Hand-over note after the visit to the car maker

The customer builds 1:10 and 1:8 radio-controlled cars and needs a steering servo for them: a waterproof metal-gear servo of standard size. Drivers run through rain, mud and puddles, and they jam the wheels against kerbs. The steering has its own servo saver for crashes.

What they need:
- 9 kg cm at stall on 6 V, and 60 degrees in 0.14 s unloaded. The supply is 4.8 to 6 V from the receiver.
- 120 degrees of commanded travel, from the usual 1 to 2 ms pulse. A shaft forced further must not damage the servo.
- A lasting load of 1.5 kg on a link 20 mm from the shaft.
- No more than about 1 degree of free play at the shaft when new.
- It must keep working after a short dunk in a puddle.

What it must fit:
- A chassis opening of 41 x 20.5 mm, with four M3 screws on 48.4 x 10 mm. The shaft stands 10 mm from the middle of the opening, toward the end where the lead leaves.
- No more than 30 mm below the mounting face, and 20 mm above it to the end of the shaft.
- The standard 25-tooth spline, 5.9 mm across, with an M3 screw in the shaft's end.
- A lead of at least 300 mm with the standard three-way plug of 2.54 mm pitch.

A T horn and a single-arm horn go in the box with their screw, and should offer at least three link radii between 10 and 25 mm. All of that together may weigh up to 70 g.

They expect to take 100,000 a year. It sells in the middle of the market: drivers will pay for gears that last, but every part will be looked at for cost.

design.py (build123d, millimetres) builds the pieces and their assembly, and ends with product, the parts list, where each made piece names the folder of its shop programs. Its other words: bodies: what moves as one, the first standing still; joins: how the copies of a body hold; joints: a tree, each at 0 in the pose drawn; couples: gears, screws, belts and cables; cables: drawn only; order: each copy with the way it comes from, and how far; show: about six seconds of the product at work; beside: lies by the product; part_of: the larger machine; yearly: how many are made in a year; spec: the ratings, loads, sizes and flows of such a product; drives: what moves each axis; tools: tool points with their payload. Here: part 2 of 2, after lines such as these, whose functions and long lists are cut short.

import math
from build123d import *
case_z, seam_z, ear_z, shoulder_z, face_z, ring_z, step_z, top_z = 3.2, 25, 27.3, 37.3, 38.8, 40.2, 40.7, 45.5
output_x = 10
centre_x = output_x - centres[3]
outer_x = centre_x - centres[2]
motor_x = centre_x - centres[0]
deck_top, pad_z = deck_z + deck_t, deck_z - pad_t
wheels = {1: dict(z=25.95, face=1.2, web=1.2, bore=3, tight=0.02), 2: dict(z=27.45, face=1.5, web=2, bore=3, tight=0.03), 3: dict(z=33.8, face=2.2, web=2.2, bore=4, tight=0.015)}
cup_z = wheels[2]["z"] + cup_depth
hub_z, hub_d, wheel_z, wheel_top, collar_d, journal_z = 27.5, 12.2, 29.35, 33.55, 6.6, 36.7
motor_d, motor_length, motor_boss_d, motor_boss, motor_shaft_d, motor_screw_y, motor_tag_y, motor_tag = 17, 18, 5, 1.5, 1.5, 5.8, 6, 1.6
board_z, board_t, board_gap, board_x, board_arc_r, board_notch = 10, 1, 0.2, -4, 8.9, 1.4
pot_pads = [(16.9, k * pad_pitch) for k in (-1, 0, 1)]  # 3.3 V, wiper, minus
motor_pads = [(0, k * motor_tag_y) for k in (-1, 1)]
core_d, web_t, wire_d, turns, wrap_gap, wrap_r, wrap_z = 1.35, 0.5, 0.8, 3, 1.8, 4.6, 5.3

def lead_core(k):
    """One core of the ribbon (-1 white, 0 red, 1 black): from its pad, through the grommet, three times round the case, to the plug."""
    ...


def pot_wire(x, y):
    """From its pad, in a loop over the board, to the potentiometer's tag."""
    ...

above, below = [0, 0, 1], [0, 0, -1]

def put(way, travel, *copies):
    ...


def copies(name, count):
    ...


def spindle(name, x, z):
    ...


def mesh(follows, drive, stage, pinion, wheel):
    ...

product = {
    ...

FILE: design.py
    "joints": [
        {**spindle("output", output_x, journal_z), "range": [-60, 60]},  # the controller's travel; the stops lie 35 degrees beyond it
        spindle("third gear", centre_x, wheels[3]["z"]), spindle("second gear", outer_x, cup_z + 2), spindle("first gear", centre_x, wheels[1]["z"] + 1), spindle("rotor", motor_x, pad_z),
    ],
    "couples": [
        mesh("third gear", "output", 3, "Third pinion-1", "Output gear-1"),
        mesh("second gear", "third gear", 2, "Second pinion-1", "Third wheel-1"),
        mesh("first gear", "second gear", 1, "First pinion-1", "Second wheel-1"),
        mesh("rotor", "first gear", 0, "Motor pinion-1", "First wheel-1"),
    ],
    # With 0.15 ohm in bridge and lead the motor stalls at 1.74 A; less 0.2 A, at 2.96 mN m/A, that is 4.56 mN m.
    # x 240 x 0.81 gives 0.88 N m, of which a third is for good; 17200 rpm / 240 is 60 degrees in 0.14 s
    "drives": [{"joint": "output", "by": ["Motor-1", "Motor rotor-1"], "rated": 0.3, "peak": 0.88, "speed": 429, "brake": False}],
    "tools": [{"on": "Output gear-1", "at": [output_x, 0, top_z], "payload_kg": 1.5}],
    # Rail 6 V (4.8 to 6), 1.8 A at stall: from the receiver by the red and black cores to J1; it feeds the H-bridge Q1 to Q4 and the regulator U2.
    # Rail 3.3 V, 10 mA: from U2; it feeds the controller U1 and the potentiometer.
    # Command: pulses every 20 ms on the white core, to an input of U1, whose firmware (not part of this design) closes the position loop.
    # Motor: the H-bridge, by two wires from M1's pads to its tags. Potentiometer: the ADC of U1, by three wires from RV1's pads.
    # Stall: when the wiper stands still for 2 s under full drive, the firmware cuts the duty to a third until it moves, which takes the motor from 10 W to under 2.
    # There is no brake and no stop button: the motor stops when the pulses or the supply do.
    "cables": [
        *[{"d": core_d, "finish": finish, "through": lead_core(k)} for k, finish in ((-1, "white plastic"), (0, "#d8232f plastic"), (1, "black plastic"))],
        *[{"d": wire_d, "finish": finish, "through": [["frame", [x, y, board_z], below], ["frame", [x - 5, y, pad_z - motor_length - 1], [-1, 0, 0]], ["frame", [motor_x + 0.2, y, pad_z - motor_length - 1], [-1, 0, 0]]]}
          for (x, y), finish in zip(motor_pads, ("red plastic", "black plastic"))],
        *[{"d": wire_d, "finish": finish, "through": pot_wire(x, y)} for (x, y), finish in zip(pot_pads, ("red plastic", "white plastic", "black plastic"))],
    ],
    "order": [
        *[{"group": f"{name.lower()} gear", "steps": [{"put": [f"{name} wheel-1"]}, put(way, 6, f"{name} pinion-1")]} for name, way in (("First", above), ("Second", above), ("Third", below))],
        {"group": "output gear", "steps": [{"put": ["Output gear-1"]}, put(above, 5, "Stop pin-1"), put(below, 7, "Potentiometer driver-1"), put(below, 4, "Lower bearing outer ring-1", "Lower bearing inner ring-1")]},
        {"group": "motor", "steps": [{"put": ["Motor-1", "Motor rotor-1"]}, put(above, 4, "Motor pinion-1")]},
        {"group": "deck", "steps": [
            {"put": ["Gear deck-1"]},
            put(above, 8, "Pin bush-1"),
            put(above, 5, "Outer pin-1"),
            put(below, 15, "Potentiometer-1", "Potentiometer shaft-1"),
            put(below, 8, *copies("Potentiometer screw", 2)),
            {"put": ["@first gear"], "path": [[0, 6, 0], [0, 0, 14]]},
            put(above, 10, "Centre pin-1"),
            put(below, 10, "@motor"),
            put(above, 8, *copies("Motor screw", 2)),  # with thread locker
        ]},
        {"group": "top cover", "steps": [{"put": ["Top cover-1"]}, put(below, 14, "Pin bush-2"), put(below, 16, "Shaft O-ring-1"), put(below, 16, "Upper bearing outer ring-1", "Upper bearing inner ring-1")]},
        {"group": "bottom cover", "steps": [{"put": ["Bottom cover-1"]}, put(above, 8, "Seam ring-2")]},
        {"put": ["Middle case-1"]},
        {"put": ["Grommet-1"], "path": [[-5, 0, 0], [0, 0, -8]]},
        put(above, 25, "@deck"),
        put(above, 15, "Seam ring-1"),
        put(above, 12, "@second gear"),
        put(above, 12, "@output gear"),  # with the potentiometer centred, its flat and the stop pin both face the near end wall
        put(above, 18, "@third gear"),
        put(above, 22, "@top cover"),
        put(below, 10, "Control board-1"),  # the lead, threaded through the grommet, and the five wires are soldered first
        put(below, 10, "@bottom cover"),
        put(below, 4, *copies("Screw O-ring", 4)),
        put(below, 32, *copies("Case screw", 4)),
        put(above, 10, "Label-1"),
        put(above, 10, "Plug-1", *copies("Plug contact", 3)),  # the plug comes crimped on the lead
        put(above, 10, "T horn-1", "Arm horn-1", "Horn screw-1"),  # packed loose; the user fits one
    ],
    "beside": ["T horn-1", "Arm horn-1", "Horn screw-1"],
    "show": [{"move": {"output": 60}, "seconds": 1.2}, {"move": {"output": -60}, "seconds": 2}, {"move": {"output": 30}, "seconds": 1.2}, {"move": {"output": -20}, "seconds": 0.9}, {"move": {"output": 0}, "seconds": 0.7}],
    "spec": {"grams": 60, "volts": 6, "watts": 11, "loads": [{"joint": "output", "newton_metres": 0.88}, {"on": "Output gear-1", "newtons": 44, "way": [0, 1, 0], "at": [output_x, 0, top_z]}]},
}
